**Product brief: X-Y fraction collector**

**Who needs it and why**
- Biochemistry labs that run liquid chromatography, often overnight and unattended.
- The collector leads the column's outflow into one tube after another, changing tube by time, by drop count or on a detector peak.

**Goals**
- At least 200 tubes of 18 mm diameter, in racks at 20 mm pitch.
- Tubes from 75 to 160 mm tall. Staff change from one height to another without tools.
- Next tube reached within 0.3 s; speed 160 mm/s in both directions.
- Drops land within 2 mm of the tube's centre.
- The outlet carries 0.15 kg of tubing and valve.

**Loads and surroundings**
- Filled racks weigh up to 10 kg.
- Staff will lean a hand on the frame around the tubes: 50 N must do no harm.
- Buffer and water get spilled. The mains parts and controls must stay out of their reach.

**Must fit**
- A lab bench: at most 700 mm wide, 450 mm deep and 500 mm high, without leads.
- One person carries it: at most 15 kg.
- Our present racks, which sit over round bosses 24 mm across and 4 mm high: two 194 mm apart, and 176 mm in front of them a row of three at 153 mm pitch.
- 1/16 inch tubing with 1/4-28 flat-bottom fittings.
- Detector signal on BNC; pump, recorder, valve and flow stop on 6.35 mm jacks.
- Mains of 100 to 240 V through an IEC 60320 C14 inlet, 50 VA at most.
- Electrical safety to IEC 61010-1.

**Business**
- 400 a year.
- A mid-priced instrument: cost matters, but a lost sample costs the user more than the collector saves.
- Processes and suppliers are open.

The designer's answer:

**1. What 200 tubes ask of the motion**

Twenty columns by ten rows need 380 × 180 mm of travel. I take 381 × 225 mm, which reaches 20 × 12 = 240 places. A 20 mm step at 1.3 m/s² takes 2 × √(20/1300) = 0.25 s and peaks at √(20 × 1300) = 161 mm/s, so the required speed and step time agree.

**2. Move the outlet, not the tubes**

A moving tray sweeps its own size plus its travel. A 20 × 10 block sweeps 780 × 380 mm; a squarer 17 × 12 block sweeps 660 × 460 mm. Neither fits 700 × 450 mm, and the drive would have to start and stop 10 kg. So the racks stand still on five locators, and a light traverse carries the outlet over them.

**3. Controls above the spills**

A control box on edge beside the tubes would fit the width, but it would stand where spills run and block the racks from that side. I put it overhead, 338 mm above the base, on four stainless posts 12 mm thick and 337 mm long.

Sway is the risk. Even with their tops free to tilt, the posts give 4 × 3EI/L³ = 62 N/mm. Starting the 1.8 kg traverse takes 1.8 × 1.3 = 2.3 N, so the frame moves 0.04 mm.

The base is plywood under laminate, 18 mm in all. A collar bonded through it takes each post screw's preload, so the wood is not crushed.

**4. Height by hand**

Height changes only with the tube type, so a motor and synchronised screws are not worth their cost. The gantry is two side rails joined by two bars.

- **Guiding.** Each rail slides on its rear post in PTFE-lined bushes spread over 90 mm of height. Lifted at the front bar, 300 mm away, it does not jam: 2 × 0.1 × 300/90 = 0.67, below 1. The front bushes have 0.6 mm of play and only steady the rails.
- **Clamping.** A knob draws two scalloped brass cotter halves together against the post. Bushes close above and below keep the post from bending.
- **Against a sudden drop.** A spring in each cotter keeps about 19.5 N of drag a side however far the knob is undone. That is 39 N against a gantry of about 38.5 N, or 38.5 + 1.5 = 40 N with the outlet's load, which the springs alone do not hold. So two support collars on the front posts are set first and catch the gantry; if they are forgotten, it can sink onto hands or tubes (see 12).

The head's underside can stand from 14 to 187 mm above the base.

**5. Two toothed bars that also guide**

Separate guide rods and racks would double the parts across the machine. A round 12 mm stainless bar with module 1 teeth on top does both jobs: the pinion runs on the teeth, and acetal grooves bear on the plain flanks.

With only the rear bar driven, each newton of drag at the front, 332 mm away, would load the 78 mm saddle with 332/78 = 4.3 N at each end. So one shaft turns a 24-tooth pinion on each bar. Both bars seat against the left rail, which puts their teeth in phase, and stand 1 mm off the right one, so the posts set the rails' spacing.

With 50 N and the whole traverse (18 N) at mid-span, the moment is 68 × 505/4 = 8,600 N mm. Through the tooth roots, with a section modulus of 122 mm³, that is 70 MPa, well below the yield of 303 stainless steel, at least 190 MPa.

**6. Force on each axis**

| Axis | Needed (estimate) | Available, running |
|---|---|---|
| X | 11 N | 0.12 N m × 2 / 12 mm × 0.9 = 18 N |
| Y | 5 N | 0.12 N m / 6.37 mm × 0.95 = 17.9 N, rated 17 N |

Direct drive in X would give at most 10 N, hence the 2:1 belt. Both axes use the same NEMA 17 stepper. A half step is 0.094 mm in X and 0.1 mm in Y. Optical switches give home; there are no encoders.

**7. A head that hangs beside its arm**

The outlet must hang clear of the arm, 35 mm to the side of its rods, so the head wants to roll. Two hardened 8 mm rods, one 32.5 mm above the other, resist this. Under 1.5 N their bending lowers the outlet about 0.05 mm; with the give of slider and bracket I allow 0.1 mm.

Drops leave a PTFE tip and fall through a glass tube, past an infrared beam that counts them.

**8. Power and leads**

Mains passes the inlet, a fuse in each pole, a two-pole switch and a voltage selector to a 50 VA transformer. The electronics draw 24 V × 1.1 A = 26 W. The cover has its own earth lead.

One 7 mm lead serves the traverse, with the sensor cores screened. A coiled cord follows the head. The column's tubing comes down through a sealed guide in the lid.

**9. How 400 a year are made**

- **Rails, box, plates:** laser-cut sheet, bent where needed, with no tooling. The outer cheek is a separate plate, because the brake cannot close two deep walls so near each other.
- **Traverse housing:** sand-cast aluminium with 3 mm walls and 1.5° draft; a die would not pay back. Its two ends are faced, and hollow dowels locate the parts that close them.
- **Blocks, saddle, slider:** milled.
- **Collars, pillars, keepers, drop parts:** turned.
- **Knobs and locators:** moulded in ABS, in simple two-part moulds.
- **Bought:** motors, belts, pulleys, bearings, lined bushes, set collars, connectors, transformer.

**10. Assembly and service**

1. Laminate the base; bond in the collars; stand the posts; slide on the support collars.
2. Build the rails, lock both bars at the left, and lower the gantry over the posts. Tighten the right ends with the gantry low, then fit the cotters' outer halves, springs and knobs, and the stop collars on the front posts.
3. Build the traverse on its rear plate: saddle, shaft, motors, rods, slider, belts. Add the housing, then the end block, then tension the Y belt. Fit the shoe, pinions, floor and drop head.
4. Set the traverse on the bars from above; fit the three keepers and the X home switch.
5. Fit the control box and screw in its pillars with the gantry raised. Close the lid, test earth and insulation, and run a rack with water.

For service, with the gantry low, the traverse lifts off once the keepers, the X home switch and the tubing are unscrewed. The drop head comes off with one plug, the tube fitting and two screws. Changing the endless X belt is bench work, with end block and housing off.

**11. Check against the brief**

- 200 tubes: 240 places lie within reach, but it runs 198 mm from the bosses' middle toward the left rail and only 184 mm toward the right. Twenty columns centred on the bosses need 190 mm each way; for these the locators must move 7 mm left. The rear bosses stand 47 mm behind the first of these rows, so whether the present racks put 200 tubes there is to be tested; if not, the locators or the Y reach must shift too.
- Tubes 75 to 160 mm: range met, 14 to 187 mm under the head. Changing the height by hand: not met while the stand tips (see 12).
- Next tube in 0.3 s at 160 mm/s: 0.25 s by calculation; friction is estimated, so to be tested.
- Drops within 2 mm: to be tested.
- Change by time, drop count or detector peak: not shown. The drop barrier and detector input are drawn; the control program has still to be written and tried.
- 0.15 kg at the outlet: met by calculation, with about 0.1 mm of give against the drops' 2 mm.
- 10 kg of racks: to be tested.
- 50 N on the frame: the bars hold at 70 MPa. The clamps must hold 40 + 50 = 90 N, most of it on one side if the hand leans on that rail. Turned with 1 N m, an M8 knob draws with about 1000/(0.2 × 8) = 625 N; at the cotter spring's ratio, 19.5 N of drag from 29 N, one clamp holds about 420 N; to be tested.
- Spills: mains and controls are 338 mm up, but the arm is open below; to be tested.
- Size: met, 600 × 375 × 437 mm including knobs and sockets, against 700 × 450 × 500 mm.
- 15 kg: estimates run from 12 to 13.5 kg; to be weighed.
- Rack bosses, tubing, signals, C14 inlet: met, with bosses 24 × 4 mm at 194, 176 and 153 mm, a 1/4-28 flat-bottom port for 1/16 inch tubing, one BNC, four 6.35 mm jacks and the C14 itself.
- 50 VA from the mains: to be tested. The transformer is rated at 50 VA, and its losses come on top. The input at the electronics' 26 W, with the rectifier's current peaks, must first be worked out.
- IEC 61010-1: to be tested. There is no emergency stop, only the mains switch and a stop key.
- Cost: not costed; parts and labour must be priced before release.

Still open:
- Without encoders, a lost step stays unseen until the next homing, and overnight that can cost samples. Encoders, or a homing check during the run, must be added before release.

**12. The stand tips before the gantry rises**

Raising the gantry takes 40 + 39 = 79 N, and an estimated 86 N with the bushes' friction. Pulled up at the knobs, the rear feet lift at an estimated 82 N; at the front bar, the front feet would lift sooner still. Lifting by the rails, behind their middle, avoids this, but cannot be left to the user.

The model that follows must not be released until a constant-force spring on each side carries the gantry, and the springs in the cotters still hold the outlet's load yet are weak enough for all feet to stay down even at the front bar. With the traverse off, the gantry must then be held down.

design.py (build123d, millimetres) builds the pieces and their assembly, and ends with product, the parts list, where each made piece names the folder of its shop programs. Its other words: bodies: what moves as one, the first standing still; joins: how the copies of a body hold; joints: a tree, each at 0 in the pose drawn; after: joints that move first; holds_by: the pair that keeps a setting, or hand, or load; flexible: thin and springy; stops: copies that meet at the end of a range; couples: gears, screws, belts and cables; springs: their two ends; cables: drawn only; order: each copy with the way it comes from, and how far; show: about six seconds of the product at work; comes_out: pulls right out; carries: the load of its use; yearly: how many are made in a year; spec: the ratings, loads, sizes and flows of such a product; drives: what moves each axis; tools: tool points with their payload. Part 1 of 4:

FILE: design.py
"""X-Y fraction collector with an overhead control box. The rear panel faces -y."""

import math

from build123d import *


# ---------------------------------------------------------------- shop standards
PITCH = {3: 0.5, 4: 0.7, 6: 1, 8: 1.25}
CLEAR = {3: 3.4, 4: 4.5, 6: 6.6, 8: 8.4}
FINE_PITCH, FINE_RELIEF, FINE_RELIEF_DEPTH = 1, 2, 0.7
M3_DEPTH, M3_COUNTERBORE, SINK_D = 6, (6, 3.5), 6.8
TAPPING_PILOT = 2.3
STANDOFF_D, STANDOFF_KNURL = 4.2, 4.29
STEEL_T, ALU_T, PCB_T = 1.2, 1.5, 1.6
LEAD_IN, SMALL_LEAD_IN = 0.5, 0.3

# ---------------------------------------------------------------- stand
FOOT_D, FOOT_H = 25, 9
BASE_W, BASE_D, BASE_T, FACING_T = 560, 340, 18, 1
CORE_W, CORE_D, CORE_T = (size - 2 * FACING_T for size in (BASE_W, BASE_D, BASE_T))
BASE_TOP = FOOT_H + BASE_T
POST_D, POST_X, POST_Y = 12, 265, 260
MID_Y = POST_Y / 2
POSTS = [(x, y) for x in (-POST_X, POST_X) for y in (-MID_Y, MID_Y)]  # from the middle of the base
FEET = [(x, y) for x in (-225, 225) for y in (-MID_Y, CORE_D / 2 - 14)]  # the front ones at the edge, against tipping as the gantry is lifted
FOOT_PILOT, FOOT_PILOT_DEPTH, FOOT_HOLE = 2.5, 12, 4
LOCATOR_D, LOCATOR_H, PEG_D, PEG_L = 24, 4, 8, 12
LOCATORS = [(x, -MID_Y) for x in (-97, 97)] + [(x, 46) for x in (-153, 0, 153)]
COLLAR_D, COLLAR_H, COLLAR_SEAT, COLLAR_BEVEL = 25, 3, 2, (3, 1.5)
SLEEVE_HOLE, GLUE_GAP = 14, 0.1
POST_Z = BASE_TOP + COLLAR_H - COLLAR_SEAT
BOX_Z, BOX_H = 365, 68
POST_L, POST_TAP = BOX_Z - POST_Z, 16

# ---------------------------------------------------------------- control box, from the middle of its underside
BOX_W, BOX_D = 550, 354
COVER_W, COVER_D = 555, 366
PANEL_H = BOX_H - ALU_T - 0.3
STIFFENER_W, STIFFENER_H, STIFFENER_L = 26, 20, BOX_D - 8
PILLAR_AF, PILLAR_L, PILLAR_STUD, PILLAR_TAP, PILLAR_RELIEF = 13, BOX_H - ALU_T - 2 * STEEL_T, 12, 13, (4.6, 2)
GUIDE_AT, GUIDE_HEAD, GUIDE_BORE, GUIDE_FUNNEL, GUIDE_TAIL = (0, 25), (16, 3), 5, 2, 3.5
GUIDE_D, GUIDE_PILOT, GUIDE_THREAD, GUIDE_STEM = 10, 1, 10, 8.5  # M10 x 1
SEAL_BORE, SEAL_T, SEAL_SQUEEZED = 12, 1, 0.8
ROW_Z, JACK_Z = 34, 39
DSUBS, DSUB_H = {15: (-212, 28.8), 25: (-1, 42.5)}, 11.4  # ways: place and width of the D-subminiature socket's cut-out, for rear mounting to IEC 60807-3
DSUB_NOSES, DSUB_NOSE_H, DSUB_NOSE_L, DSUB_SHELL = {15: 24.7, 25: 38.4}, 7.9, 6, (25.3, 8.4, 0.4)  # IEC 60807-3
DSUB_FLANGES, DSUB_FLANGE_H, DSUB_FLANGE_T, DSUB_BODY = {15: 39.2, 25: 53.1}, 12.5, 0.4, 12.3
DSUB_AXIS, DSUB_REACH, DSUB_GAP = 6.3, 9.52, 0.2  # axis over the board; the flange's face from the middle of the pins, and from the panel
JACK_L = 29  # takes the 30.5 of a 6.35 plug
BNC_X, JACK_XS, JACK_HOLE = -160, [-134 + 25 * k for k in range(4)], 9.7  # 3/8-32 bushes
BNC_FLAT, BNC_WASHER = 4, (14, 1.5)  # the D hole's flat from its axis; the insulating washer
SELECTOR_X, SELECTOR_HOLE, SELECTOR_SCREWS = 57, 28, 38
INLET_X, INLET_HOLE, INLET_SCREWS = 114.5, (27.5, 20), 40  # IEC 60320 C14
FUSE_XS, FUSE_HOLE, FUSE_FLATS = (159, 184), 12.3, 11.3  # double-D holes
SWITCH_X, SWITCH_HOLE = 223, (22, 28)
PANEL_SCREWS = [x + s * span / 2 for x, span in ((SELECTOR_X, SELECTOR_SCREWS), (INLET_X, INLET_SCREWS)) for s in (-1, 1)]
LABEL, LABEL_XS, LABEL_Z = (55, 18, 0.3), (-223.5, -158), 12
DISPLAY_X, WINDOW_HOLE, WINDOW = 120, (108, 22), (120, 32, 2)
KEYPAD_X, KEYPAD, KEY_PITCH, TAIL_X, TAIL_SLOT = -95, (200, 50, 1), 22, -6, (30, 8)  # the slot passes the tail's plug
TRANSFORMER_AT = (205, -10)
TRANSFORMER_FEET = [(x, y) for x in (-28, 28) for y in (-25, 25)]
EARTH_STUDS, COVER_EARTH = [(95, -95), (232, -95)], (-70, -25)  # for the inlet and the cover's lead; in the cover's right side
VENT, VENTS = (40, 3), [(205, 45 + 8 * k) for k in range(7)]
BUZZER_AT, SOUND_HOLE, SOUND_RING = (44, 48), 3, 5.5  # under the main board, from its middle

# Boards: outline, fixing holes and connectors (x, y, ways, turn), from each board's middle
MAIN_AT, MAIN, MAIN_LIFT = (-106, -114), (276, 120), 26
DSUB_Y = -BOX_D / 2 + STEEL_T + DSUB_GAP + DSUB_REACH - MAIN_AT[1]  # the middle of the sockets' pins
DSUB_LOCKS = [(DSUBS[ways][0] - MAIN_AT[0] + side * span / 2, DSUB_Y) for ways, span in ((15, 33.3), (25, 47.1)) for side in (-1, 1)]
MAIN_HOLES = [(-132, -53), (-76, -53), (69, -53), (132, -40), (-132, 54), (0, 54), (132, 54)]
MAIN_PLUGS = {"power": (122, 32, 4, 90), "display": (100, 52, 8, 0), "detector": (BNC_X - MAIN_AT[0], 0, 2, 0),
              **{name: (x - MAIN_AT[0], 0, 2, 0) for name, x in zip(("pump", "recorder", "valve", "flow stop"), JACK_XS)}}
SUPPLY_AT, SUPPLY, SUPPLY_LIFT = (100, 45), (100, 70), 10
SUPPLY_HOLES = [(x, y) for x in (-45, 45) for y in (-30, 30)]
SUPPLY_PLUGS = {"secondary": (43, -14, 2, 90), "rail": (-43, -12, 4, 90)}
DISPLAY, DISPLAY_LIFT = (190, 44), 14
DISPLAY_HOLES = [(x, y) for x in (-90, 90) for y in (-17, 17)]
DISPLAY_PLUGS = {"main": (-81, 0, 8, 90), "keypad": (81, 0, 8, 90)}  # on the back
JUNCTION_AT, JUNCTION, JUNCTION_LIFT = (71, 47), (36, 84), 10
JUNCTION_HOLES = [(x, y) for x in (-14, 14) for y in (-38, 38)]
JUNCTION_PLUGS = {"lead": (13, -2, 14, 90), "x motor": (-8, -28, 4, 0), "x home": (-8, -19, 4, 0), "y home": (-8, -10, 4, 0), "y motor": (-8, -1, 4, 0), "drop": (-8, 30, 4, 0)}
PCB_HOLE, PCB_CORNER, PLUG_H, PLUG_PITCH = 3.2, 2, 10, 2.5

# ---------------------------------------------------------------- gantry, from the rail's top on the rear post's axis
RAIL_Z, RAIL_W, RAIL_H = 224, 25, 27
RAIL_Y = (-40, 308)
CHEEK = [(55, -RAIL_H), (46, -91), (-20, -91), (-20, -RAIL_H)]
CHEEK_SEAM = 0.5  # between the outer cheek and the rail's wall over it, for the bend and the coats
BLOCK_W = RAIL_W - 2 * ALU_T
BLOCK_PLAY, WALL_PLAY = 0.7, 0.8  # the blocks lie on the rail's inner wall; the outer wall stands off them, and the inner one's holes are wider, for bends and coats
CLAMP_BLOCK_Y, CLAMP_BLOCK_Z, FRONT_BLOCK_Y = (-17, 40), -90, 246
BLOCK_BEVEL, BLOCK_FILLET = 1.2, 4.5
LINED_D, LINED_BORE, LINED_FLANGE, FLANGED_L, PLAIN_L = 14, POST_D + 0.06, (20, 1), 12, 15  # wrapped PTFE-lined bushes, ISO 3547, on the rear posts
PLAIN_OFF = 9  # the plain ones end so near the cotter that it cannot bend the post
BUSH_D, BUSH_PRESS, BUSH_FLANGE, BUSH_BORE, BUSH_L = 15, 0.05, (20, 2), POST_D + 0.6, 26  # the front bushes only steady the rails, and run free
COTTER_AT, COTTER_D, COTTER_OUT, COTTER_GAP, COTTER_STUD = (15, -55), 22, 14, 1, 26
COTTER_PLAY, COTTER_THREAD, COTTER_RELIEF, COTTER_BOSS, COTTER_FLOAT = 0.1, 11, (6.2, 2.15), 20, 0.3
SPRING_D, SPRING_WIRE, SPRING_COILS, SPRING_FREE, SPRING_L, SPRING_SEAT, SPRING_Z = 13, 1.1, 3, 18.5, 7, 15, 3  # 29 N
SHIM, CLIP_T, CLIP_GROOVE, KNOB_WASHER = (8.1, 14, 1), 0.8, (7.6, 0.9), (8.4, 24, 2)  # DIN 988, DIN 471 and ISO 7093 for 8
CLIP_Z = SPRING_Z + SPRING_L + SHIM[2]
GROOVE_Z = (CLIP_Z + CLIP_T - CLIP_GROOVE[1], CLIP_Z + CLIP_T)
CHEEK_SCREWS = [(-9, -55), (33, -80)]  # the second holds the outer cheek
FRONT_SCREW, FLAG_SCREWS = (276, -17), (279, 287)
KNOB_D, KNOB_H, KNOB_WALL, KNOB_EDGE = 65, 19, 2.5, 4
FLUTES, FLUTE_D, FLUTE_DEPTH = 12, 24, 0.8
INSERT_D, INSERT_L, INSERT_THREAD, INSERT_EDGE = 12, 16, 12.5, 1
MODULE, PRESSURE_ANGLE, BACKLASH = 1, 20, 0.1
RACK_D, RACK_YS, RACK_DROP, RACK_GAPS = 12, (-32, 300), 11, 159
RAIL_GAP, RACK_FLOAT = 2 * POST_X - RAIL_W, 1  # both racks seat on the left rail, which sets their teeth in phase, and stand off the right one
RACK_L, RACK_X = RAIL_GAP - RACK_FLOAT, -RACK_FLOAT / 2
SPIGOT_D, SPIGOT_L, SPIGOT_FLAT, SPIGOT_FLAT_L = 8, 18, 3.2, 10
BUSH_HOLES, RACK_HOLE = {0: LINED_D + 0.5, POST_Y: BUSH_D + 0.5}, SPIGOT_D + WALL_PLAY  # in the rails
LIFT = (RAIL_Z + CLAMP_BLOCK_Z - LINED_FLANGE[1] - BASE_TOP - COLLAR_H, 70)  # down, up
SET_COLLAR, THUMB_L, THUMB_HEAD = (22, 12), 12, (20, 5)  # DIN 705 A12, and the support collars' M6 thumb screws
SUPPORT_Z = RAIL_Z - RAIL_H - SET_COLLAR[1]
SUPPORT_DROP = SUPPORT_Z - BASE_TOP - COLLAR_H

# ---------------------------------------------------------------- traverse, from the arm's middle at the housing's lower rear edge
ARM_X, ARM_Y, ARM_Z = 62, -21, 180
ARM_W, ARM_H = 34, 74
DRIVE_W, DRIVE_H, DRIVE_D = 120, 109, 51
DRIVE_MID = (DRIVE_W - ARM_W) / 2
WALL, DRAFT, EDGE_R = 3, 1.5, 2.5
LEAN = math.tan(math.radians(DRAFT))
PLATE_T, END_T = 3, 10
RACK_AT = [y - ARM_Y for y in RACK_YS]
RACK_Z = RAIL_Z - RACK_DROP - ARM_Z
RACK_OFF = -RACK_AT[0] - PLATE_T
END_Y = RACK_AT[1] - RACK_OFF
ARM_L = END_Y - END_T
CORNER_SCREWS = [(DRIVE_MID + s * half, z) for half, z in ((54.5, 5.5), (52, DRIVE_H - 5.5)) for s in (-1, 1)]
END_SCREWS = [(0, 66), (-10.5, 55.5), (10.5, 55.5)]
SPLIT_PIN, SPLIT_PIN_OUT, SPLIT_PIN_SEAT = (5, 5), 1.8, 2  # hollow dowels round two screws at each end of the housing
REAR_PINS, END_PINS = CORNER_SCREWS[2:], END_SCREWS[1:]
SPLIT_PIN_IN = SPLIT_PIN[1] - SPLIT_PIN_OUT
BOSS_D, CORNER_BOSS_L, END_BOSS_L, FLOOR_BOSS_L = 8.4, 8, 12, 8
FLOOR_SCREWS = [(0, 20), (96.5, 24)]
RIB_YS, RIB_H = (130, 215), 9
LEAD_AT, LEAD_D, LEAD_HOLE = (85.5, 97), 7, 12
HEAD_SOCKET_AT, HEAD_SOCKET_HOLE, HEAD_SOCKET_L, HEAD_PLUG_L = (72, 60), 8.2, 9, 34  # M8 round connector, IEC 61076-2-104

TEETH, PINION_W, PINION_WASHER = 24, 8, (9, 0.8)
PINION_HUB, PINION_SPACER, DRIVE_PIN, PIN_SLOT_L, SHAFT_TAP = (15, 2.2), (8, 2.6), (2, 10), 12, 5
PINION_R = MODULE * TEETH / 2
RACK_PLAY = 0.1  # saddle and shoe settle on the racks by as much, and the pinions with them
SHAFT_D, SHAFT_FLAT, SHAFT_Z = 6, 2.5, RACK_Z + RACK_D / 2 - MODULE + PINION_R + RACK_PLAY
SHAFT_Y = (RACK_AT[0] - PINION_W / 2, RACK_AT[1] + PINION_W / 2)
SHAFT_L = SHAFT_Y[1] - SHAFT_Y[0]
PULLEY_FLAT, PIN_IN = (17, 25), PINION_W + DRIVE_PIN[0] / 2  # from the shaft's end
PIN_HOLES = (PIN_IN, SHAFT_L - PIN_IN)
MESH = math.degrees((ARM_X - RACK_X) / PINION_R) % (360 / TEETH) - 360 / TEETH
BEARING_D, BEARING_W, BEARING_FLANGE = 13, 5, (15, 1.1)  # SF686ZZ
BEARING_SEAT, PINION_BORE = BEARING_D - 0.015, SHAFT_D + 0.02  # N7
WAY_D, WAY_LIP, CHANNEL_W, CHANNEL_H = RACK_D + RACK_PLAY, 2, 10, 7.5  # the groove of saddle and shoe, from the rack's axis
SADDLE_X, SADDLE_TOP, SADDLE_D, EYE_X, EYE_D, EYE_BOTTOM = (15, 93), 53, 15, 78, 18, 27.5
SADDLE_SCREWS, SADDLE_PILOT, SADDLE_DOWELS, DOWEL, DOWEL_SEAT = [(25, 48), (85.5, 46)], 8, [(19, 47), (77, 47)], (3, 8), 2.98
DOWEL_DEPTH = DOWEL[1] - PLATE_T + 1.5
SHOE_AT, SHOE_L, SHOE_W, SHOE_TOP, SHOE_FLOAT = (23, RACK_Z + 12.5), 18, 14, 18, 1
SHOE_PIN, SHOE_PIN_SEAT, SHOE_THREAD = 5, 4, (4, 7)  # a shoulder screw
SHOE_DOWEL_AT, SHOE_DOWEL_L, SHOE_DOWEL_HOLE = (SHOE_AT[0] - 6, SHOE_AT[1]), 14, DOWEL[0] + 0.1
KEEPER_XS, KEEPER_D, KEEPER_L, KEEPER_BORE = (29, (EYE_X + SADDLE_X[1]) / 2), 6, 9, 3.2  # the second, under the eye
KEEPER_Z = RACK_Z - (RACK_D + KEEPER_D) / 2 - RACK_PLAY
REAR_KEEPERS, FRONT_KEEPER = [(x, KEEPER_Z) for x in KEEPER_XS], (SHOE_AT[0], KEEPER_Z)
EAR_X, EAR_Z, EAR_ROOT, NOTCH_X, NOTCH_Z = 30, (19, 52), 4.5, 10, 14

# Motors and belts
MOTOR, MOTOR_L, MOTOR_SHAFT, MOTOR_PILOT, MOTOR_SCREWS, MOTOR_TAP = 42, 25, 18, 22, 31, 4.5  # NEMA 17
MOTOR_SEAT, MOTOR_SEAT_DEPTH, MOTOR_WAY = MOTOR_PILOT + 0.2, 2.5, 10
MOTOR_HOLES = [(x * MOTOR_SCREWS / 2, y * MOTOR_SCREWS / 2) for x in (-1, 1) for y in (-1, 1)]
BELT_W, BELT_T = 6, 0.63  # GT2, its back
PULLEY_R = {teeth: round(teeth / math.pi - 0.25, 2) for teeth in (16, 20, 32)}  # GT2, over the teeth
X_MOTOR_AT, X_MOTOR_Y, X_BELT_Y = (22, 78.1), 19, 12.5
MOTOR_PLATE_T, MOTOR_PLATE_POSTS, MOTOR_PLATE_SLOT, MOTOR_PLATE_CUT = 2, [(-25.5, 0), (25.5, -15.5), (25.5, 15.5)], 2, 5.5
MOTOR_POST_D, MOTOR_POST_L, M3_WASHER = 7, PLATE_T + X_MOTOR_Y - MOTOR_PLATE_T, (3.2, 7, 0.5)
Y_MOTOR_AT, Y_BELT_X, IDLER_Y = (22, 23), 1, ARM_L - 20
WEB_X, WEB_D, WEB_H = (13, 19), 44, 47
SEAT_X, SEAT_Y, SEAT_H, UPPER_SEAT_X, UPPER_SEAT_Y = -12, (12, 32), 11, -7, 24
FRAME_SCREWS = [(sum(WEB_X) / 2, z) for z in (20, 30)]
IDLER_FORK_W, IDLER_FORK_H, IDLER_FORK_Y, IDLER_SLOT = 14, 10, (-5, 18), (9, 11.5)
IDLER_SCREWS, IDLER_THREAD, IDLER_PIN_SEAT = 7, 10, 2.98
TENSION_SCREWS = [(Y_BELT_X + side * IDLER_SCREWS / 2, Y_MOTOR_AT[1]) for side in (-1, 1)]
LOCK_SCREWS = [(Y_BELT_X, Y_MOTOR_AT[1] + side * IDLER_SCREWS / 2) for side in (-1, 1)]

# Head slide
ROD_D, ROD_PLAY, ROD_X, ROD_ZS, ROD_SEAT = 8, 0.02, Y_BELT_X, (5.5, 38), 6  # one rod under the belt and one over it
RODS, ROD_L, ROD_SCREW_Y = [(ROD_X, z) for z in ROD_ZS], ARM_L - SEAT_Y[1] + 2 * ROD_SEAT - 0.4, SEAT_Y[1] - ROD_SEAT / 2
LUG_L, LUG_Z, LUG_TOP, LUG_BORE = 6, ROD_ZS[1] - Y_MOTOR_AT[1], 21, ROD_D + 0.2  # of the idler's fork
RING_BORE, RING_T = 7.5, 2  # stretched onto the lower rod
SLIDER_X, SLIDER_L, SLIDER_Z, PAD_L, HEEL_L, HEEL_H = (-11, 11.5), 42, (-3, 12), 14, 16, 1.5
STEM_X, STEM_Y, STEM_FILLET, HOOK_X, HOOK_Z, HOOK_RISE = -7, (18, 34), 3.5, 8, (33, 45.5), 0.3
SLIDER_BORE, BELT_GROOVE, BELT_GRIP = ROD_D + 0.1, BELT_W + 0.6, 0.55
SLIDER_Y = SEAT_Y[1] + RING_T
Y_TRAVEL = ARM_L - RING_T - SLIDER_Y - SLIDER_L
CLAMP_Z, CLAMP_T = Y_MOTOR_AT[1] - PULLEY_R[20], 0.8
CLAMP_SCREWS = [(Y_BELT_X + s * 7, PAD_L / 2) for s in (-1, 1)]
BRACKET_T, BRACKET_SCREWS, BRACKET_PILOT, HEAD_AT = 3, [(-7, 38), (8, 20)], 11.5, (36, 34)
HEAD_D, HEAD_L, HEAD_FLANGE, NECK_D, NECK_L, BEAM_Z = 30, 30, 3, 16, 11, -21
HEAD_SLEEVE_BORE, WAIST_D, WAIST_Z, WAIST_FLAT = 27, 21, (-25, -11), 7.5
GUARD_FLANGE, GUARD_X, GUARD_SHOULDER, GUARD_L, GUARD_TAPER, GUARD_BORE = 7, (11.5, 13), (8, 3), 25, (6.5, 4), 2.6  # the cord's guard, from the head's axis
CORD_Z, CORD_SLOT, POT_HOLE = WAIST_Z[0] + GUARD_FLANGE / 2, 5, 2.5
POT_HOLES = [(y, -14) for y in (-2.5, 2.5)]
SHIELD_D, SHIELD_BORE, SHIELD_SEAT, SHIELD_Z, OUTLET_D = 10, 8, 10.2, (-28, -2), 9
FORMER_THREAD, FORMER_HEAD, FORMER_FLATS, FORMER_STEM, FORMER_TIP = 12, (18, 10), (14, 7), 4, -10
PASSAGE_D = 1.2  # narrower than the tubing, which butts on the port's floor
PORT_D, PORT_PITCH, PORT_BORE, PORT_L, PORT_THREAD = 6.35, 0.907, 5.5, 8, 6.5  # 1/4-28 UNF flat-bottom port
LED_HOLE, LED_COLLAR, LED_SEAT = 3.1, 4.2, 9.5
LED_PITCH, LED_LEGS, CORES_R = 2.54, 2, (WAIST_D + HEAD_SLEEVE_BORE) / 4
CORD_D, COIL_R, COIL_PITCH, COIL_TURNS = 2.5, 7.5, 2.7, 20.75  # the drop head's coiled cord
SENSOR_W, SENSOR_SLOT, SENSOR_PIP, PIP_SEAT = 6.3, 6.7, 8, (2.1, 1.2)
Y_SENSOR_AT, X_SENSOR_AT = (-8.3, 16), (9, 10)
TRAY_T, TRAY_X, TRAY_H, TRAY_RIM_Y, TRAY_NOTCH, TRAY_TONGUE = 1, (4, 11.5), 7, (WEB_D + 2, ARM_L - 18), (8.5, ARM_L - 13, ARM_L - 4), (3, 4)
TRAY_SEAT, TRAY_SCREWS = (TRAY_X[1] - TRAY_TONGUE[0] / 2, WEB_H + TRAY_T / 2), [(sum(WEB_X) / 2, y) for y in (21, 30)]
FLAG_T, FLAG_W, FLAG_REACH, FLAG_BLADE = 2, 16, 30.5, (-41, -31.5)
BUMPER_D, BUMPER_H, BUMPER_Z = 8, 2.5, 28
BUMPER_OUT = round(BUMPER_H - LEAN * (BUMPER_Z - BUMPER_D / 2), 1)
X_TRAVEL = (ARM_W / 2 + BUMPER_OUT - RAIL_GAP / 2 - ARM_X, RAIL_GAP / 2 - ARM_X - DRIVE_W + ARM_W / 2 - BUMPER_OUT)

CUT = Mode.SUBTRACT
STANDING, HANGING = (Align.CENTER, Align.CENTER, Align.MIN), (Align.CENTER, Align.CENTER, Align.MAX)
TO_REAR, TO_FRONT, TO_LEFT, TO_RIGHT, TO_FLOOR = Rot(90, 0, 0), Rot(-90, 0, 0), Rot(0, -90, 0), Rot(0, 90, 0), Rot(180, 0, 0)
ON_FRONT_WALL = Pos(0, DRIVE_D, 0) * Rot(DRAFT, 0, 0) * Pos(HEAD_SOCKET_AT[0], 0, HEAD_SOCKET_AT[1]) * TO_FRONT


# ---------------------------------------------------------------- features
def block(xs, ys, zs, mode=Mode.ADD):
    with Locations((xs[0], ys[0], zs[0])):
        Box(xs[1] - xs[0], ys[1] - ys[0], zs[1] - zs[0], align=Align.MIN, mode=mode)


def disc(d, z0, z1, mode=Mode.ADD):
    with Locations((0, 0, z0)):
        Cylinder(d / 2, z1 - z0, align=STANDING, mode=mode)


def both(size):
    return -size / 2, size / 2


def drilled(d, depth):
    """A blind hole that ends in the drill's point."""
    point = d / 2 / math.tan(math.radians(59))
    disc(d, -depth, 0, CUT)
    with Locations((0, 0, -depth - point)):
        Cone(0, d / 2, point, align=STANDING, mode=CUT)


def tapped(d, depth):
    """A blind thread, drilled three pitches deeper."""
    drilled(round(d - PITCH[d], 1), depth + 3 * PITCH[d])
    disc(d, -depth, 0, CUT)


def mouth(d, size=LEAD_IN):
    """The lead-in chamfer of a hole."""
    Cone(d / 2, d / 2 + size, size, align=HANGING, mode=CUT)


def half_section(points):
    with BuildSketch(Plane.XZ) as section:
        Polygon(*points, align=None)
    return section.sketch


def folded(plane, points, t):
    """The section of a sheet along its middle line, bent at a radius of one thickness."""
    with BuildSketch(plane) as section:
        with BuildLine():
            FilletPolyline(*points, radius=1.5 * t)
        trace(line_width=t)
    return section.sketch


def drafted(mid, width, top, inset=0, bottom=0, radius=0, corners=slice(2)):
    """The housing's section across y: walls that lean in by the draft, and top corners of a radius."""
    half = lambda z: width / 2 - inset - LEAN * z
    with BuildSketch(Plane.XZ) as section:
        Polygon((mid - half(bottom), bottom), (mid + half(bottom), bottom), (mid + half(top - inset), top - inset), (mid - half(top - inset), top - inset), align=None)
        if radius:
            fillet(section.vertices().group_by(Axis.Y)[-1].sort_by(Axis.X)[corners], radius)
    return section.sketch


def bare_board(size, holes):
    with BuildPart() as board:
        with BuildSketch():
            RectangleRounded(*size, PCB_CORNER)
            with Locations(*holes):
                Circle(PCB_HOLE / 2, mode=CUT)
        extrude(amount=PCB_T)
    return board.part


# ---------------------------------------------------------------- stand
def make_base():
    """The plywood core; laminate covers both faces and all four edges."""
    with BuildPart() as base:
        Box(CORE_W, CORE_D, CORE_T, align=STANDING)
        with Locations(*POSTS):
            Hole(SLEEVE_HOLE / 2)
        with Locations(*LOCATORS):
            Hole(PEG_D / 2)
        with Locations(*FEET), Locations(TO_FLOOR):
            drilled(FOOT_PILOT, FOOT_PILOT_DEPTH)
    return base.part


def laminate(width, depth, *holes):
    with BuildPart() as sheet:
        with BuildSketch():
            Rectangle(width, depth)
            for d, places in holes:
                with Locations(*places):
                    Circle(d / 2, mode=CUT)
        extrude(amount=FACING_T)
    return sheet.part


def make_top_facing():
    """It laps over the edging, which leaves the seam round the base's top."""
    return laminate(BASE_W, BASE_D, (SLEEVE_HOLE, POSTS), (PEG_D, LOCATORS))


def make_bottom_facing():
    return laminate(BASE_W, BASE_D, (SLEEVE_HOLE, POSTS), (FOOT_HOLE, FEET))


def make_long_edging():
    return laminate(BASE_W, CORE_T)


def make_short_edging():
    return laminate(CORE_D, CORE_T)


def make_rack_locator():
    """A shallow cap on a hollow peg, cored from below."""
    rim, peg, wall = LOCATOR_D / 2, PEG_D / 2 - 0.05, 2
    with BuildPart() as locator:
        revolve(half_section([(0, LOCATOR_H), (0, wall), (peg - 1.3, wall), (peg - 1.1, -PEG_L), (peg - 0.4, -PEG_L), (peg - 0.1, -PEG_L + 1), (peg, 0), (peg + 0.05, wall),
                              (rim - wall - 0.1, wall), (rim - wall, 0), (rim, 0), (rim - 0.15, LOCATOR_H)]), Axis.Z)
        fillet(locator.edges().group_by(Axis.Z)[-1].filter_by(GeomType.CIRCLE), 1)
        fillet(locator.edges().filter_by_position(Axis.Z, wall - 0.01, wall + 0.01).filter_by(GeomType.CIRCLE), 0.6)
    return locator.part


def make_post_collar():
    """Its sleeve is bonded through the base: it locates the post, seals the hole and takes the screw's whole preload."""
    bore, rim, sleeve = CLEAR[6] / 2, COLLAR_D / 2, (SLEEVE_HOLE - GLUE_GAP) / 2
    with BuildPart() as collar:
        revolve(half_section([(bore, -BASE_T), (sleeve - LEAD_IN, -BASE_T), (sleeve, LEAD_IN - BASE_T), (sleeve, 0), (rim, 0), (rim, COLLAR_H - COLLAR_BEVEL[1]),
                              (rim - COLLAR_BEVEL[0], COLLAR_H), (bore, COLLAR_H)]), Axis.Z)
        disc(POST_D + 0.05, COLLAR_H - COLLAR_SEAT, COLLAR_H, CUT)
    return collar.part


def make_post():
    with BuildPart() as post:
        disc(POST_D, 0, POST_L)
        chamfer(post.edges().filter_by(GeomType.CIRCLE), LEAD_IN)
        with Locations(TO_FLOOR, Pos(0, 0, POST_L)):
            tapped(6, POST_TAP)
    return post.part


# ---------------------------------------------------------------- control box
def make_chassis():
    rear, front = Plane.XZ.offset(BOX_D / 2), Plane.XZ.offset(-BOX_D / 2 + STEEL_T)
    y, z = (BOX_D - STEEL_T) / 2, STEEL_T / 2
    with BuildPart() as chassis:
        extrude(folded(Plane.YZ, [(-y, PANEL_H), (-y, z), (y, z), (y, PANEL_H)], STEEL_T), BOX_W / 2, both=True)
        with BuildSketch(rear):
            for x, width in DSUBS.values():
                with Locations((x, ROW_Z)):
                    RectangleRounded(width, DSUB_H, 0.5)
            with Locations(*[(x, JACK_Z) for x in (BNC_X, *JACK_XS)]):
                Circle(JACK_HOLE / 2)
            with Locations((BNC_X, JACK_Z + BNC_FLAT + 1)):
                Rectangle(JACK_HOLE, 2, mode=CUT)
            with Locations((SELECTOR_X, ROW_Z)):
                Circle(SELECTOR_HOLE / 2)
            with Locations((INLET_X, ROW_Z)):
                RectangleRounded(*INLET_HOLE, 2)
            with Locations(*[(x, ROW_Z) for x in PANEL_SCREWS]):
                Circle(STANDOFF_D / 2)
            with Locations(*[(x, ROW_Z) for x in FUSE_XS]):
                Circle(FUSE_HOLE / 2)
                with GridLocations(FUSE_FLATS + 2, 0, 2, 1):
                    Rectangle(2, FUSE_HOLE, mode=CUT)
            with Locations((SWITCH_X, ROW_Z)):
                RectangleRounded(*SWITCH_HOLE, 0.5)
        extrude(amount=-STEEL_T, mode=CUT)
        with BuildSketch(front):
            with Locations((DISPLAY_X, ROW_Z)):
                RectangleRounded(*WINDOW_HOLE, 2)
                with Locations(*DISPLAY_HOLES):
                    Circle(STANDOFF_D / 2)
            with Locations((TAIL_X, ROW_Z)):
                SlotOverall(*TAIL_SLOT, rotation=90)
        extrude(amount=-STEEL_T, mode=CUT)
        with BuildSketch():
            with Locations(*POSTS):
                Circle(CLEAR[6] / 2)
            with Locations(GUIDE_AT):
                Circle(GUIDE_STEM / 2 + 0.5)
            for at, holes in ((MAIN_AT, MAIN_HOLES), (SUPPLY_AT, SUPPLY_HOLES)):
                with Locations(at), Locations(*holes):
                    Circle(STANDOFF_D / 2)
            with Locations(TRANSFORMER_AT), Locations(*TRANSFORMER_FEET):
                Circle(2)
            with Locations(*EARTH_STUDS):
                Circle(2)
            with Locations(*VENTS):
                SlotOverall(*VENT)
            with Locations(MAIN_AT), Locations(BUZZER_AT):
                Circle(SOUND_HOLE / 2)
                with PolarLocations(SOUND_RING, 6):
                    Circle(SOUND_HOLE / 2)
        extrude(amount=STEEL_T, mode=CUT)
    return chassis.part


def make_stiffener():
    """An angle along each side of the floor, from post to post."""
    edge = BOX_W / 2 - POST_X
    with BuildPart() as stiffener:
        extrude(folded(Plane.XZ, [(edge - STIFFENER_W, STEEL_T / 2), (edge - STEEL_T / 2, STEEL_T / 2), (edge - STEEL_T / 2, STIFFENER_H)], STEEL_T), STIFFENER_L / 2, both=True)
        with Locations((0, -MID_Y), (0, MID_Y)):
            Hole(CLEAR[6] / 2)
    return stiffener.part


def make_top_cover():
    x, z = (COVER_W - ALU_T) / 2, -ALU_T / 2
    with BuildPart() as cover:
        extrude(folded(Plane.XZ, [(-x, -BOX_H), (-x, z), (x, z), (x, -BOX_H)], ALU_T), COVER_D / 2, both=True)
        fillet(cover.edges().filter_by(Axis.X).group_by(Axis.Z)[0], 2)
        with Locations(*POSTS):
            Hole(CLEAR[8] / 2)
        with Locations(GUIDE_AT):
            Hole(GUIDE_D / 2 + 0.1)
        with Locations(Pos(COVER_W / 2, *COVER_EARTH) * TO_LEFT):
            disc(4, 0, ALU_T, CUT)
    return cover.part


def make_pillar():
    """Holds the chassis down on a post and carries the cover."""
    root, relief = PILLAR_RELIEF[0] / 2, PILLAR_RELIEF[1]
    with BuildPart() as pillar:
        with BuildSketch():
            RegularPolygon(PILLAR_AF / 2, 6, major_radius=False)
        extrude(amount=PILLAR_L)
        revolve(half_section([(0, 0), (0, -PILLAR_STUD), (root, -PILLAR_STUD), (3, 3 - root - PILLAR_STUD), (3, -relief), (root, -relief), (root, 0)]), Axis.Z)
        with Locations((0, 0, PILLAR_L)):
            tapped(8, PILLAR_TAP)
    return pillar.part


def make_tube_guide():
    """Leads the column's tubing through the control box. Its nut draws it down on the step that limits the seal's squeeze."""
    r, stem, step, (head, top), end = GUIDE_D / 2, GUIDE_STEM / 2, SEAL_BORE / 2 - 0.05, (GUIDE_HEAD[0] / 2, GUIDE_HEAD[1]), -BOX_H - GUIDE_TAIL
    root, relief = r - FINE_RELIEF_DEPTH, -GUIDE_PILOT - FINE_RELIEF
    tail = [(0, end), (stem - LEAD_IN, end), (stem, end + LEAD_IN), (stem, stem - r - GUIDE_THREAD)]
    neck = [(r, -GUIDE_THREAD), (r, relief), (root, relief), (root, -GUIDE_PILOT), (r, -GUIDE_PILOT), (r, 0)]
    cap = [(step, 0), (step, SEAL_SQUEEZED), (head, SEAL_SQUEEZED), (head, top - 1), (head - 1, top), (0, top)]
    with BuildPart() as guide:
        revolve(half_section(tail + neck + cap), Axis.Z)
        Hole(GUIDE_BORE / 2)
        with Locations((0, 0, top)):
            mouth(GUIDE_BORE, GUIDE_FUNNEL)
    return guide.part


def make_rating_plate():
    with BuildPart() as plate:
        with BuildSketch():
            RectangleRounded(*LABEL[:2], 1.5)
        extrude(amount=LABEL[2])
    return plate.part


def make_display_window():
    with BuildPart() as window:
        with BuildSketch():
            RectangleRounded(*WINDOW[:2], 2)
        extrude(amount=WINDOW[2])
    return window.part


def make_main_board():
    return bare_board(MAIN, MAIN_HOLES + DSUB_LOCKS)


def make_supply_board():
    return bare_board(SUPPLY, SUPPLY_HOLES)


def make_display_board():
    return bare_board(DISPLAY, DISPLAY_HOLES)


def make_junction_board():
    return bare_board(JUNCTION, JUNCTION_HOLES)


# ---------------------------------------------------------------- gantry
def side_rail(inner):
    """A channel, open below. Its inner wall deepens round the rear post, and the blocks are screwed against it; the outer one stands clear of them."""
    x, z, bend = (RAIL_W - ALU_T) / 2, -ALU_T / 2, 2 * ALU_T
    (rear, front), (left, right) = RAIL_Y, sorted((inner * x, -inner * (x + BLOCK_PLAY)))
    inner_wall, middle, width = Plane.YZ.offset(inner * x), (left + right) / 2, RAIL_W + BLOCK_PLAY
    with BuildPart() as rail:  # open corners with bend reliefs
        extrude(folded(Plane.XZ.offset(-rear - bend), [(left, -RAIL_H), (left, z), (right, z), (right, -RAIL_H)], ALU_T), front - rear - 2 * bend, dir=(0, 1, 0))
        extrude(folded(Plane.YZ.offset(middle), [(rear + ALU_T / 2, -RAIL_H), (rear + ALU_T / 2, z), (front - ALU_T / 2, z), (front - ALU_T / 2, -RAIL_H)], ALU_T), width / 2 - bend, both=True)
        for ys in ((rear, rear + ALU_T), (front - ALU_T, front)):
            block([middle + side for side in both(width)], ys, (-RAIL_H, -bend - 0.5))
        for side in (left, right):
            block((side - ALU_T / 2, side + ALU_T / 2), (rear + ALU_T + 0.4, front - ALU_T - 0.4), (-RAIL_H, -bend - 0.5))
        with BuildSketch(inner_wall):
            Polygon(*CHEEK, align=None)
        extrude(amount=ALU_T / 2, both=True)
        with BuildSketch(inner_wall):
            with Locations(COTTER_AT):
                Circle((COTTER_BOSS + WALL_PLAY) / 2)
            with Locations(CHEEK_SCREWS[0], FRONT_SCREW):
                Circle((3 + WALL_PLAY) / 2)
            with Locations(*[(y, -RACK_DROP) for y in RACK_YS]):
                Circle(RACK_HOLE / 2)
        extrude(amount=ALU_T / 2, both=True, mode=CUT)
        for y, d in BUSH_HOLES.items():
            with Locations((0, y)):
                Hole(d / 2)
    return rail.part


def make_left_rail():
    return side_rail(1)


def make_right_rail():
    return side_rail(-1)


def make_outer_cheek():  # a plate of its own, since the brake cannot close two deep walls so near each other
    with BuildPart() as cheek:
        with BuildSketch(Plane.YZ):
            Polygon(*[(y, min(z, -RAIL_H - CHEEK_SEAM)) for y, z in CHEEK], align=None)
            with Locations(COTTER_AT):
                Circle(COTTER_D / 2 + 0.2, mode=CUT)
            with Locations(*CHEEK_SCREWS):
                Circle(CLEAR[3] / 2, mode=CUT)
        extrude(amount=ALU_T / 2, both=True)
    return cheek.part


def rail_seats(post_y, bore, rack_y):
    """What both blocks of a rail have: the bushes' bore, the rack's seat and its set screw."""
    with Locations((0, post_y, -ALU_T)):
        Hole(bore / 2)
        mouth(bore)
    with Locations(Pos(0, rack_y, -RACK_DROP) * TO_RIGHT):
        Hole(SPIGOT_D / 2)
    with Locations((0, rack_y, -RACK_DROP)), Locations(TO_LEFT, TO_RIGHT), Locations((0, 0, BLOCK_W / 2)):
        mouth(SPIGOT_D)
    with Locations((0, rack_y)):
        disc(4, -RAIL_H, -RACK_DROP, CUT)


def make_clamp_block():
    rear, (back, front) = RAIL_Y[0] + ALU_T + 0.5, CLAMP_BLOCK_Y
    with BuildPart() as clamp:
        with BuildSketch(Plane.YZ) as side:
            Polygon((rear, -ALU_T), (rear, -RAIL_H), (back, -RAIL_H), (back, CLAMP_BLOCK_Z), (front, CLAMP_BLOCK_Z), (front, -ALU_T), align=None)
            fillet(side.vertices().sort_by_distance((back, -RAIL_H, 0))[0], BLOCK_FILLET)
        extrude(amount=BLOCK_W / 2, both=True)
        chamfer(clamp.edges().group_by(Axis.Z)[-1], BLOCK_BEVEL)
        rail_seats(0, LINED_D, RACK_YS[0])
        with Locations(Pos(0, *COTTER_AT) * TO_RIGHT):
            Hole(COTTER_D / 2)
        with Locations((0, *COTTER_AT)), Locations(TO_LEFT, TO_RIGHT), Locations((0, 0, BLOCK_W / 2)):
            mouth(COTTER_D)
        with Locations(Pos(0, 0, CLAMP_BLOCK_Z) * TO_FLOOR):
            mouth(LINED_D)
        with Locations(*[(0, *at) for at in CHEEK_SCREWS]), Locations(TO_LEFT, TO_RIGHT), Locations((0, 0, BLOCK_W / 2)):
            tapped(3, M3_DEPTH)
    return clamp.part


def make_front_block():
    with BuildPart() as front:
        block(both(BLOCK_W), (FRONT_BLOCK_Y, RAIL_Y[1] - ALU_T - 0.5), (-RAIL_H, -ALU_T))
        chamfer(front.edges().group_by(Axis.Z)[-1], BLOCK_BEVEL)
        rail_seats(POST_Y, BUSH_D, RACK_YS[1])
        with Locations((0, *FRONT_SCREW)), Locations(TO_LEFT, TO_RIGHT), Locations((0, 0, BLOCK_W / 2)):
            tapped(3, M3_DEPTH)
        with Locations(*[(0, y, -RAIL_H) for y in FLAG_SCREWS]), Locations(TO_FLOOR):
            tapped(3, M3_DEPTH)
    return front.part


def make_post_bush():
    r, bore, (flange, high) = (BUSH_D + BUSH_PRESS) / 2, BUSH_BORE / 2, (BUSH_FLANGE[0] / 2, BUSH_FLANGE[1])
    with BuildPart() as bush:
        revolve(half_section([(bore, -BUSH_L), (r - LEAD_IN, -BUSH_L), (r, -BUSH_L + LEAD_IN), (r, 0), (flange, 0), (flange, high - LEAD_IN), (flange - LEAD_IN, high), (bore, high)]), Axis.Z)
        with Locations((0, 0, high), Pos(0, 0, -BUSH_L) * TO_FLOOR):
            mouth(BUSH_BORE, SMALL_LEAD_IN)
    return bush.part


def scallop():
    """The post's seat in a cotter."""
    with Locations(Pos(0, -COTTER_AT[0], 0) * TO_RIGHT):
        Hole(POST_D / 2)


def make_cotter_bolt():
    """The inner half of the split cotter, captive behind the rail's wall; the knob draws it against the post. The groove takes the circlip that holds the spring."""
    r, boss, shoulder = (COTTER_D - COTTER_PLAY) / 2, COTTER_BOSS / 2, COTTER_FLOAT - BLOCK_W / 2
    start, root, relief = COTTER_STUD - COTTER_THREAD, COTTER_RELIEF[0] / 2, COTTER_RELIEF[1]
    body = [(0, -COTTER_OUT), (boss - 1.2, -COTTER_OUT), (boss, -COTTER_OUT + 1.2), (boss, shoulder), (r, shoulder), (r, -COTTER_GAP - LEAD_IN), (r - LEAD_IN, -COTTER_GAP)]
    groove = [(4, -COTTER_GAP), (4, GROOVE_Z[0]), *[(CLIP_GROOVE[0] / 2, z) for z in GROOVE_Z], (4, GROOVE_Z[1])]
    stud = [(4, start - relief), (root, start - relief), (root, start), (4, start), (4, COTTER_STUD - 4 + root), (root, COTTER_STUD), (0, COTTER_STUD)]
    with BuildPart() as bolt:
        revolve(half_section(body + groove + stud), Axis.Z)
        scallop()
    return bolt.part


def make_cotter_sleeve():
    with BuildPart() as sleeve:
        disc(COTTER_D - COTTER_PLAY, COTTER_GAP, COTTER_OUT)
        chamfer(sleeve.edges().filter_by(GeomType.CIRCLE), LEAD_IN)
        Hole(CLEAR[8] / 2)
        disc(SPRING_SEAT, SPRING_Z, COTTER_OUT, CUT)
        scallop()
    return sleeve.part


def make_knob_spring():
    """Lies between the sleeve and the bolt's circlip, so that no turn of the knob slackens it: 19.5 N of drag a side, against the gantry's 38.5 N."""
    return ring(SPRING_D - 2 * SPRING_WIRE, SPRING_D, 0, SPRING_L)


def make_knob():
    """A fluted, ribbed cup, open toward the rail, moulded round a blind M8 insert that bears on the washer itself."""
    rim, roof, boss, rib_z = KNOB_D / 2, KNOB_H - KNOB_WALL, INSERT_D / 2 + KNOB_WALL, 7
    with BuildPart() as knob:
        Cone(rim, rim - LEAN * KNOB_H, KNOB_H, align=STANDING)
        fillet(knob.edges().group_by(Axis.Z)[-1], KNOB_EDGE)
        with BuildSketch(Plane.XZ) as room:
            Polygon((boss - LEAN * roof, 0), (rim - KNOB_WALL, 0), (rim - KNOB_WALL - LEAN * roof, roof), (boss, roof), align=None)
            fillet(room.vertices().group_by(Axis.Y)[-1], KNOB_EDGE - KNOB_WALL)
        revolve(axis=Axis.Z, mode=CUT)
        with BuildSketch(Plane.YZ.offset(boss - 1)) as section:
            Polygon((-0.55, rib_z), (0.55, rib_z), (0.7, roof + 0.5), (-0.7, roof + 0.5), align=None)
        web = extrude(section.sketch, rim - boss - 1, mode=Mode.PRIVATE)
        with PolarLocations(0, 6, start_angle=30):
            add(web)
        flanks = knob.faces().filter_by(GeomType.PLANE).filter_by(lambda face: abs(face.normal_at().Z) < 0.2)
        fillet(flanks.edges().filter_by(lambda edge: edge.center().Z > rib_z + 1), 0.6)
        with PolarLocations(rim + FLUTE_D / 2 - FLUTE_DEPTH, FLUTES, start_angle=180 / FLUTES), Locations(Rot(0, -DRAFT, 0)):
            disc(FLUTE_D, -1, KNOB_H + 1, CUT)
        disc(INSERT_D, 0, INSERT_L, CUT)
        fillet(knob.edges().filter_by(GeomType.CIRCLE).sort_by_distance((0, 0, INSERT_L))[0], INSERT_EDGE)
    return knob.part


def make_rack():
    """A round rack along x, teeth up, with a flatted spigot at each end. The teeth lie alike to both shoulders, so that either may be the one that seats."""
    end, pitch, flank = RACK_L / 2, math.pi * MODULE, math.tan(math.radians(PRESSURE_ANGLE))
    line, half = RACK_D / 2 - MODULE, (pitch / 2 + BACKLASH) / 2
    gaps = [(pitch * (k - RACK_GAPS // 2) + side * (half + flank * h * MODULE), line + h * MODULE) for k in range(RACK_GAPS) for side, h in ((-1, 1.2), (-1, -1.25), (1, -1.25), (1, 1.2))]
    with BuildPart() as rack:
        with Locations(TO_RIGHT):
            disc(SPIGOT_D - 0.04, -end - SPIGOT_L, end + SPIGOT_L)
        chamfer(rack.edges().filter_by(GeomType.CIRCLE), LEAD_IN)
        with Locations(TO_RIGHT):
            disc(RACK_D, -end, end)
        for xs in ((-end - SPIGOT_L, -end - SPIGOT_L + SPIGOT_FLAT_L), (end + SPIGOT_L - SPIGOT_FLAT_L, end + SPIGOT_L)):
            block(xs, both(SPIGOT_D), (-SPIGOT_D, -SPIGOT_FLAT), CUT)
        with BuildSketch(Plane.XZ.offset(-RACK_D)):
            Polygon(*gaps, (gaps[-1][0], RACK_D), (gaps[0][0], RACK_D), align=None)
        extrude(amount=2 * RACK_D, mode=CUT, clean=False)
    return rack.part


def make_home_flag():
    """Under the left rail's front block; its blade breaks the X home beam."""
    y, z = ARM_Y + END_Y + SENSOR_SLOT, -RAIL_H - FLAG_T / 2
    with BuildPart() as flag:
        extrude(folded(Plane.YZ, [(FLAG_SCREWS[0] - 5, z), (y, z), (y, FLAG_BLADE[0])], FLAG_T), FLAG_W / 2, both=True)
        block((0, FLAG_REACH), (y - FLAG_T / 2, y + FLAG_T / 2), FLAG_BLADE)
        fillet(flag.edges().filter_by(Axis.Y).group_by(Axis.X)[-1], 1)
        with Locations(*[(0, y) for y in FLAG_SCREWS]):
            Hole(CLEAR[3] / 2)
    return flag.part


# ---------------------------------------------------------------- traverse
def housing_body(inset=0, rear=0, end=ARM_L, bottom=0):
    """The drive box and the arm, as one solid: the outside, or with an inset the room within."""
    top, roof, radius = DRIVE_H - inset, ARM_H - inset, 2 if inset else EDGE_R
    front, left, right = (lambda z: DRIVE_D - inset - LEAN * z), (lambda z: inset + LEAN * z - ARM_W / 2), (lambda z: DRIVE_W - ARM_W / 2 - inset - LEAN * z)
    with BuildPart() as body:
        edge_at = lambda *at: body.edges().sort_by_distance(at)[0]
        extrude(drafted(DRIVE_MID, DRIVE_W, DRIVE_H, inset, bottom).moved(Pos(0, rear, 0)), 2 * DRIVE_D, dir=(0, 1, 0))
        split(bisect_by=Plane((0, front(0), 0), z_dir=(0, 1, LEAN)), keep=Keep.BOTTOM)
        extrude(drafted(0, ARM_W, ARM_H, inset, bottom, radius, slice(1, 2)).moved(Pos(0, end, 0)), end - DRIVE_D / 2, dir=(0, -1, 0))
        fillet(edge_at(0, front(roof), roof), WALL + inset)
        fillet([edge_at(left(roof), end / 2, roof), edge_at(left(top), DRIVE_D / 2, top), edge_at(right(top), DRIVE_D / 2, top), edge_at(DRIVE_MID, front(top), top),
                edge_at(right(top / 2), front(top / 2), top / 2)], radius)
    return body.part


def rib(plane, width, bottom):
    """The section of a rib under the arm's roof, rounded at its root."""
    half, roof, root = width / 2, ARM_H - WALL, 2
    with BuildSketch(plane) as section:
        with BuildLine():
            FilletPolyline((half, bottom), (half, roof), (half + root + 0.5, roof), radius=root)
            Polyline((half + root + 0.5, roof), (half + root + 0.5, ARM_H), (0, ARM_H), (0, bottom), (half, bottom))
        make_face()
        mirror(about=Plane.YZ)
    return section.sketch

def housing_room(rear=0, end=ARM_L, bottom=0):
    """The room inside the housing, less its bosses and ribs."""
    with BuildPart() as room:
        add(housing_body(WALL, rear, end, bottom))
        with Locations(*[Pos(x, 0, z) * TO_FRONT for x, z in CORNER_SCREWS]):
            disc(BOSS_D, rear - 1, CORNER_BOSS_L, CUT)
        for x, z in CORNER_SCREWS[2:]:
            block(sorted((x, x + math.copysign(BOSS_D / 2, x - DRIVE_MID))), (rear - 1, CORNER_BOSS_L), (z, DRIVE_H), CUT)
        with Locations(*[Pos(x, ARM_L, z) * TO_REAR for x, z in END_SCREWS]):
            disc(BOSS_D, ARM_L - end - 1, END_BOSS_L, CUT)
        extrude(rib(Plane.XZ.offset(END_BOSS_L - ARM_L), BOSS_D, END_SCREWS[0][1]), end + 1 - ARM_L + END_BOSS_L, dir=(0, 1, 0), mode=CUT)
        with Locations(FLOOR_SCREWS[1]):
            disc(BOSS_D + 2, 0, FLOOR_BOSS_L, CUT)
        for y in RIB_YS:
            extrude(rib(Plane.YZ.shift_origin((0, y, 0)), WALL, ARM_H - WALL - RIB_H), ARM_W / 2, both=True, mode=CUT)
    return room.part


def make_housing():
    with BuildPart() as housing:
        add(housing_body())
        add(housing_room(-4, ARM_L + 4, -4), mode=CUT)
        with Locations(*[Pos(x, 0, z) * TO_FRONT for x, z in CORNER_SCREWS]):
            disc(3, 0, CORNER_BOSS_L, CUT)
        with Locations(*[Pos(x, ARM_L, z) * TO_REAR for x, z in END_SCREWS]):
            disc(3, 0, END_BOSS_L, CUT)
        with Locations(*[Pos(x, 0, z) * TO_FRONT for x, z in REAR_PINS], *[Pos(x, ARM_L, z) * TO_REAR for x, z in END_PINS]):
            disc(SPLIT_PIN[0], 0, SPLIT_PIN_IN, CUT)
        with Locations(FLOOR_SCREWS[1]):
            disc(3, 0, FLOOR_BOSS_L, CUT)
        with Locations(ON_FRONT_WALL):
            disc(HEAD_SOCKET_HOLE, -WALL - 1, 1, CUT)
    return housing.part


def rear_standoffs():
    """x and z of the motor plate's standoffs, then of the junction board's."""
    return [(X_MOTOR_AT[0] + x, X_MOTOR_AT[1] + z) for x, z in MOTOR_PLATE_POSTS], [(JUNCTION_AT[0] + x, JUNCTION_AT[1] - y) for x, y in JUNCTION_HOLES]


def make_rear_plate():
    with BuildPart() as plate:
        extrude(drafted(DRIVE_MID, DRIVE_W, DRIVE_H, radius=EDGE_R), PLATE_T, dir=(0, -1, 0))
        with BuildSketch(Plane.XZ):
            for d, places in ((CLEAR[3], CORNER_SCREWS + SADDLE_SCREWS), (BEARING_SEAT, [(0, SHAFT_Z)]), (DOWEL_SEAT, SADDLE_DOWELS), (LEAD_HOLE, [LEAD_AT]), (3, REAR_KEEPERS),
                              (STANDOFF_D, sum(rear_standoffs(), []))):
                with Locations(*places):
                    Circle(d / 2)
        extrude(amount=PLATE_T, mode=CUT)
        with Locations(*[Pos(x, 0, z) * TO_FRONT for x, z in REAR_PINS]):
            disc(SPLIT_PIN[0], -SPLIT_PIN_SEAT, 0, CUT)
        with Locations(*[Pos(x, -PLATE_T, z) * TO_REAR for x, z in FRAME_SCREWS]):
            CounterSinkHole(CLEAR[3] / 2, SINK_D / 2, counter_sink_angle=90)
        with Locations(Pos(0, -PLATE_T, SHAFT_Z) * TO_REAR):
            mouth(BEARING_SEAT, SMALL_LEAD_IN)
    return plate.part


def make_floor():
    """Closes the drive box from below."""
    left, right = -ARM_W / 2, DRIVE_W - ARM_W / 2
    with BuildPart() as floor:
        with BuildSketch() as plan:
            Polygon((left, 0), (right, 0), (right, DRIVE_D), (WEB_X[0] + 1, DRIVE_D), (WEB_X[0] + 1, SEAT_Y[1]), (left, SEAT_Y[1]), align=None)
            fillet(plan.vertices().filter_by(lambda v: v.Y > 1), EDGE_R)
            with Locations(*FLOOR_SCREWS):
                Circle(CLEAR[3] / 2, mode=CUT)
        extrude(amount=-ALU_T)
    return floor.part


def rack_way(y, z):
    """The section of a groove, open below, that bears on a rack's plain flanks; the channel in its roof clears the teeth."""
    with BuildSketch(Plane.YZ) as section:
        with Locations((y, z)):
            Circle(WAY_D / 2)
            Rectangle(WAY_D, WAY_D, align=(Align.CENTER, Align.MAX))
            Rectangle(CHANNEL_W, CHANNEL_H, align=(Align.CENTER, Align.MIN))
    return section.sketch


def make_saddle():
    """Rides on the rear rack along its whole length; the eye at its far end is open below. Two dowels set it to the pinion."""
    lip = RACK_Z + WAY_LIP
    with BuildPart() as saddle:
        with BuildSketch(Plane.XZ.offset(PLATE_T)) as side:
            Polygon((SADDLE_X[0], lip), (EYE_X, lip), (EYE_X, EYE_BOTTOM), (SADDLE_X[1], EYE_BOTTOM), (SADDLE_X[1], SADDLE_TOP), (SADDLE_X[0], SADDLE_TOP), align=None)
            fillet(side.vertices().sort_by_distance((EYE_X, lip, 0))[0], 2.5)
        extrude(amount=EYE_D)
        block((SADDLE_X[0], EYE_X), (-PLATE_T - EYE_D, -PLATE_T - SADDLE_D), (EYE_BOTTOM, SADDLE_TOP), CUT)
        extrude(rack_way(RACK_AT[0], RACK_Z), SADDLE_X[1], dir=(1, 0, 0), mode=CUT)
        for d, depth, places in ((TAPPING_PILOT, SADDLE_PILOT, SADDLE_SCREWS), (DOWEL[0], DOWEL_DEPTH, SADDLE_DOWELS)):
            with Locations(*[Pos(x, -PLATE_T, z) * TO_FRONT for x, z in places]):
                drilled(d, depth)
    return saddle.part


def make_shoe():
    """Rides on the front rack. It slides on its pin, and rocks the half degree that its dowel allows, and so follows the rack."""
    with BuildPart() as shoe:
        block(both(SHOE_L), both(SHOE_W), (WAY_LIP, SHOE_TOP))
        extrude(rack_way(0, 0), SHOE_L, both=True, mode=CUT)
        for d, (x, z) in ((SHOE_PIN, SHOE_AT), (SHOE_DOWEL_HOLE, SHOE_DOWEL_AT)):
            with Locations(Pos(x - SHOE_AT[0], 0, z - RACK_Z) * TO_FRONT):
                Hole(d / 2)
    return shoe.part


def make_keeper():
    """Under a rack; it keeps the pinion in mesh, and takes the load if the arm is lifted."""
    with BuildPart() as keeper:
        disc(KEEPER_D, 0, KEEPER_L)
        chamfer(keeper.edges().filter_by(GeomType.CIRCLE), SMALL_LEAD_IN)
        Hole(KEEPER_BORE / 2)
    return keeper.part


def make_drive_frame():
    """A web for the Y motor, and a seat for each guide rod; the lower one carries the home switch."""
    with BuildPart() as frame:
        block(WEB_X, (0, WEB_D), (0, WEB_H))
        block((SEAT_X, WEB_X[0]), SEAT_Y, (0, SEAT_H))
        block((UPPER_SEAT_X, WEB_X[0]), (UPPER_SEAT_Y, SEAT_Y[1]), [ROD_ZS[1] + z for z in both(SEAT_H)])
        with Locations(Pos(WEB_X[1], *Y_MOTOR_AT) * TO_LEFT):
            disc(MOTOR_SEAT, 0, MOTOR_SEAT_DEPTH, CUT)
        with Locations(Pos(WEB_X[0], *Y_MOTOR_AT) * TO_LEFT):
            Hole(MOTOR_WAY / 2)
            with Locations(*MOTOR_HOLES):
                CounterBoreHole(CLEAR[3] / 2, M3_COUNTERBORE[0] / 2, M3_COUNTERBORE[1])
        with Locations(*[Pos(x, SEAT_Y[1], z) * TO_FRONT for x, z in RODS]):
            disc(ROD_D, -ROD_SEAT, 0, CUT)
            mouth(ROD_D, SMALL_LEAD_IN)
        with Locations(*[Pos(x, ROD_SCREW_Y, z) * TO_LEFT for x, z in RODS]):
            disc(3, 0, ROD_X - SEAT_X, CUT)
        with Locations(*[Pos(x, 0, z) * TO_REAR for x, z in FRAME_SCREWS], *[Pos(x, y, WEB_H) for x, y in TRAY_SCREWS]):
            tapped(3, M3_DEPTH)
        with Locations(Y_SENSOR_AT, FLOOR_SCREWS[0]):
            Hole(1.5)
        with Locations((Y_SENSOR_AT[0], Y_SENSOR_AT[1] + SENSOR_PIP, SEAT_H)):
            drilled(*PIP_SEAT)
    return frame.part


def make_motor_plate():
    """Carries the X motor; its slots tension the belt. The corner toward the pinion shaft is cut back, and clears it over all their length."""
    along = math.degrees(math.atan2(X_MOTOR_AT[1] - SHAFT_Z, X_MOTOR_AT[0]))
    with BuildPart() as plate:
        with BuildSketch() as outline:
            ear, side = MOTOR_PLATE_POSTS[0][0] - 5, MOTOR_PLATE_POSTS[1][0] + 5
            Polygon((ear, -6), (MOTOR_PLATE_CUT - MOTOR / 2, -MOTOR / 2), (side, -MOTOR / 2), (side, MOTOR / 2), (-MOTOR / 2, MOTOR / 2), (ear, 6), align=None)
            fillet(outline.vertices(), 2)
            Circle(MOTOR_PILOT / 2 + 0.15, mode=CUT)
            with Locations(*MOTOR_HOLES):
                Circle(CLEAR[3] / 2, mode=CUT)
            with Locations(*MOTOR_PLATE_POSTS):
                SlotCenterToCenter(MOTOR_PLATE_SLOT, 3.2, rotation=along, mode=CUT)
        extrude(amount=MOTOR_PLATE_T)
    return plate.part
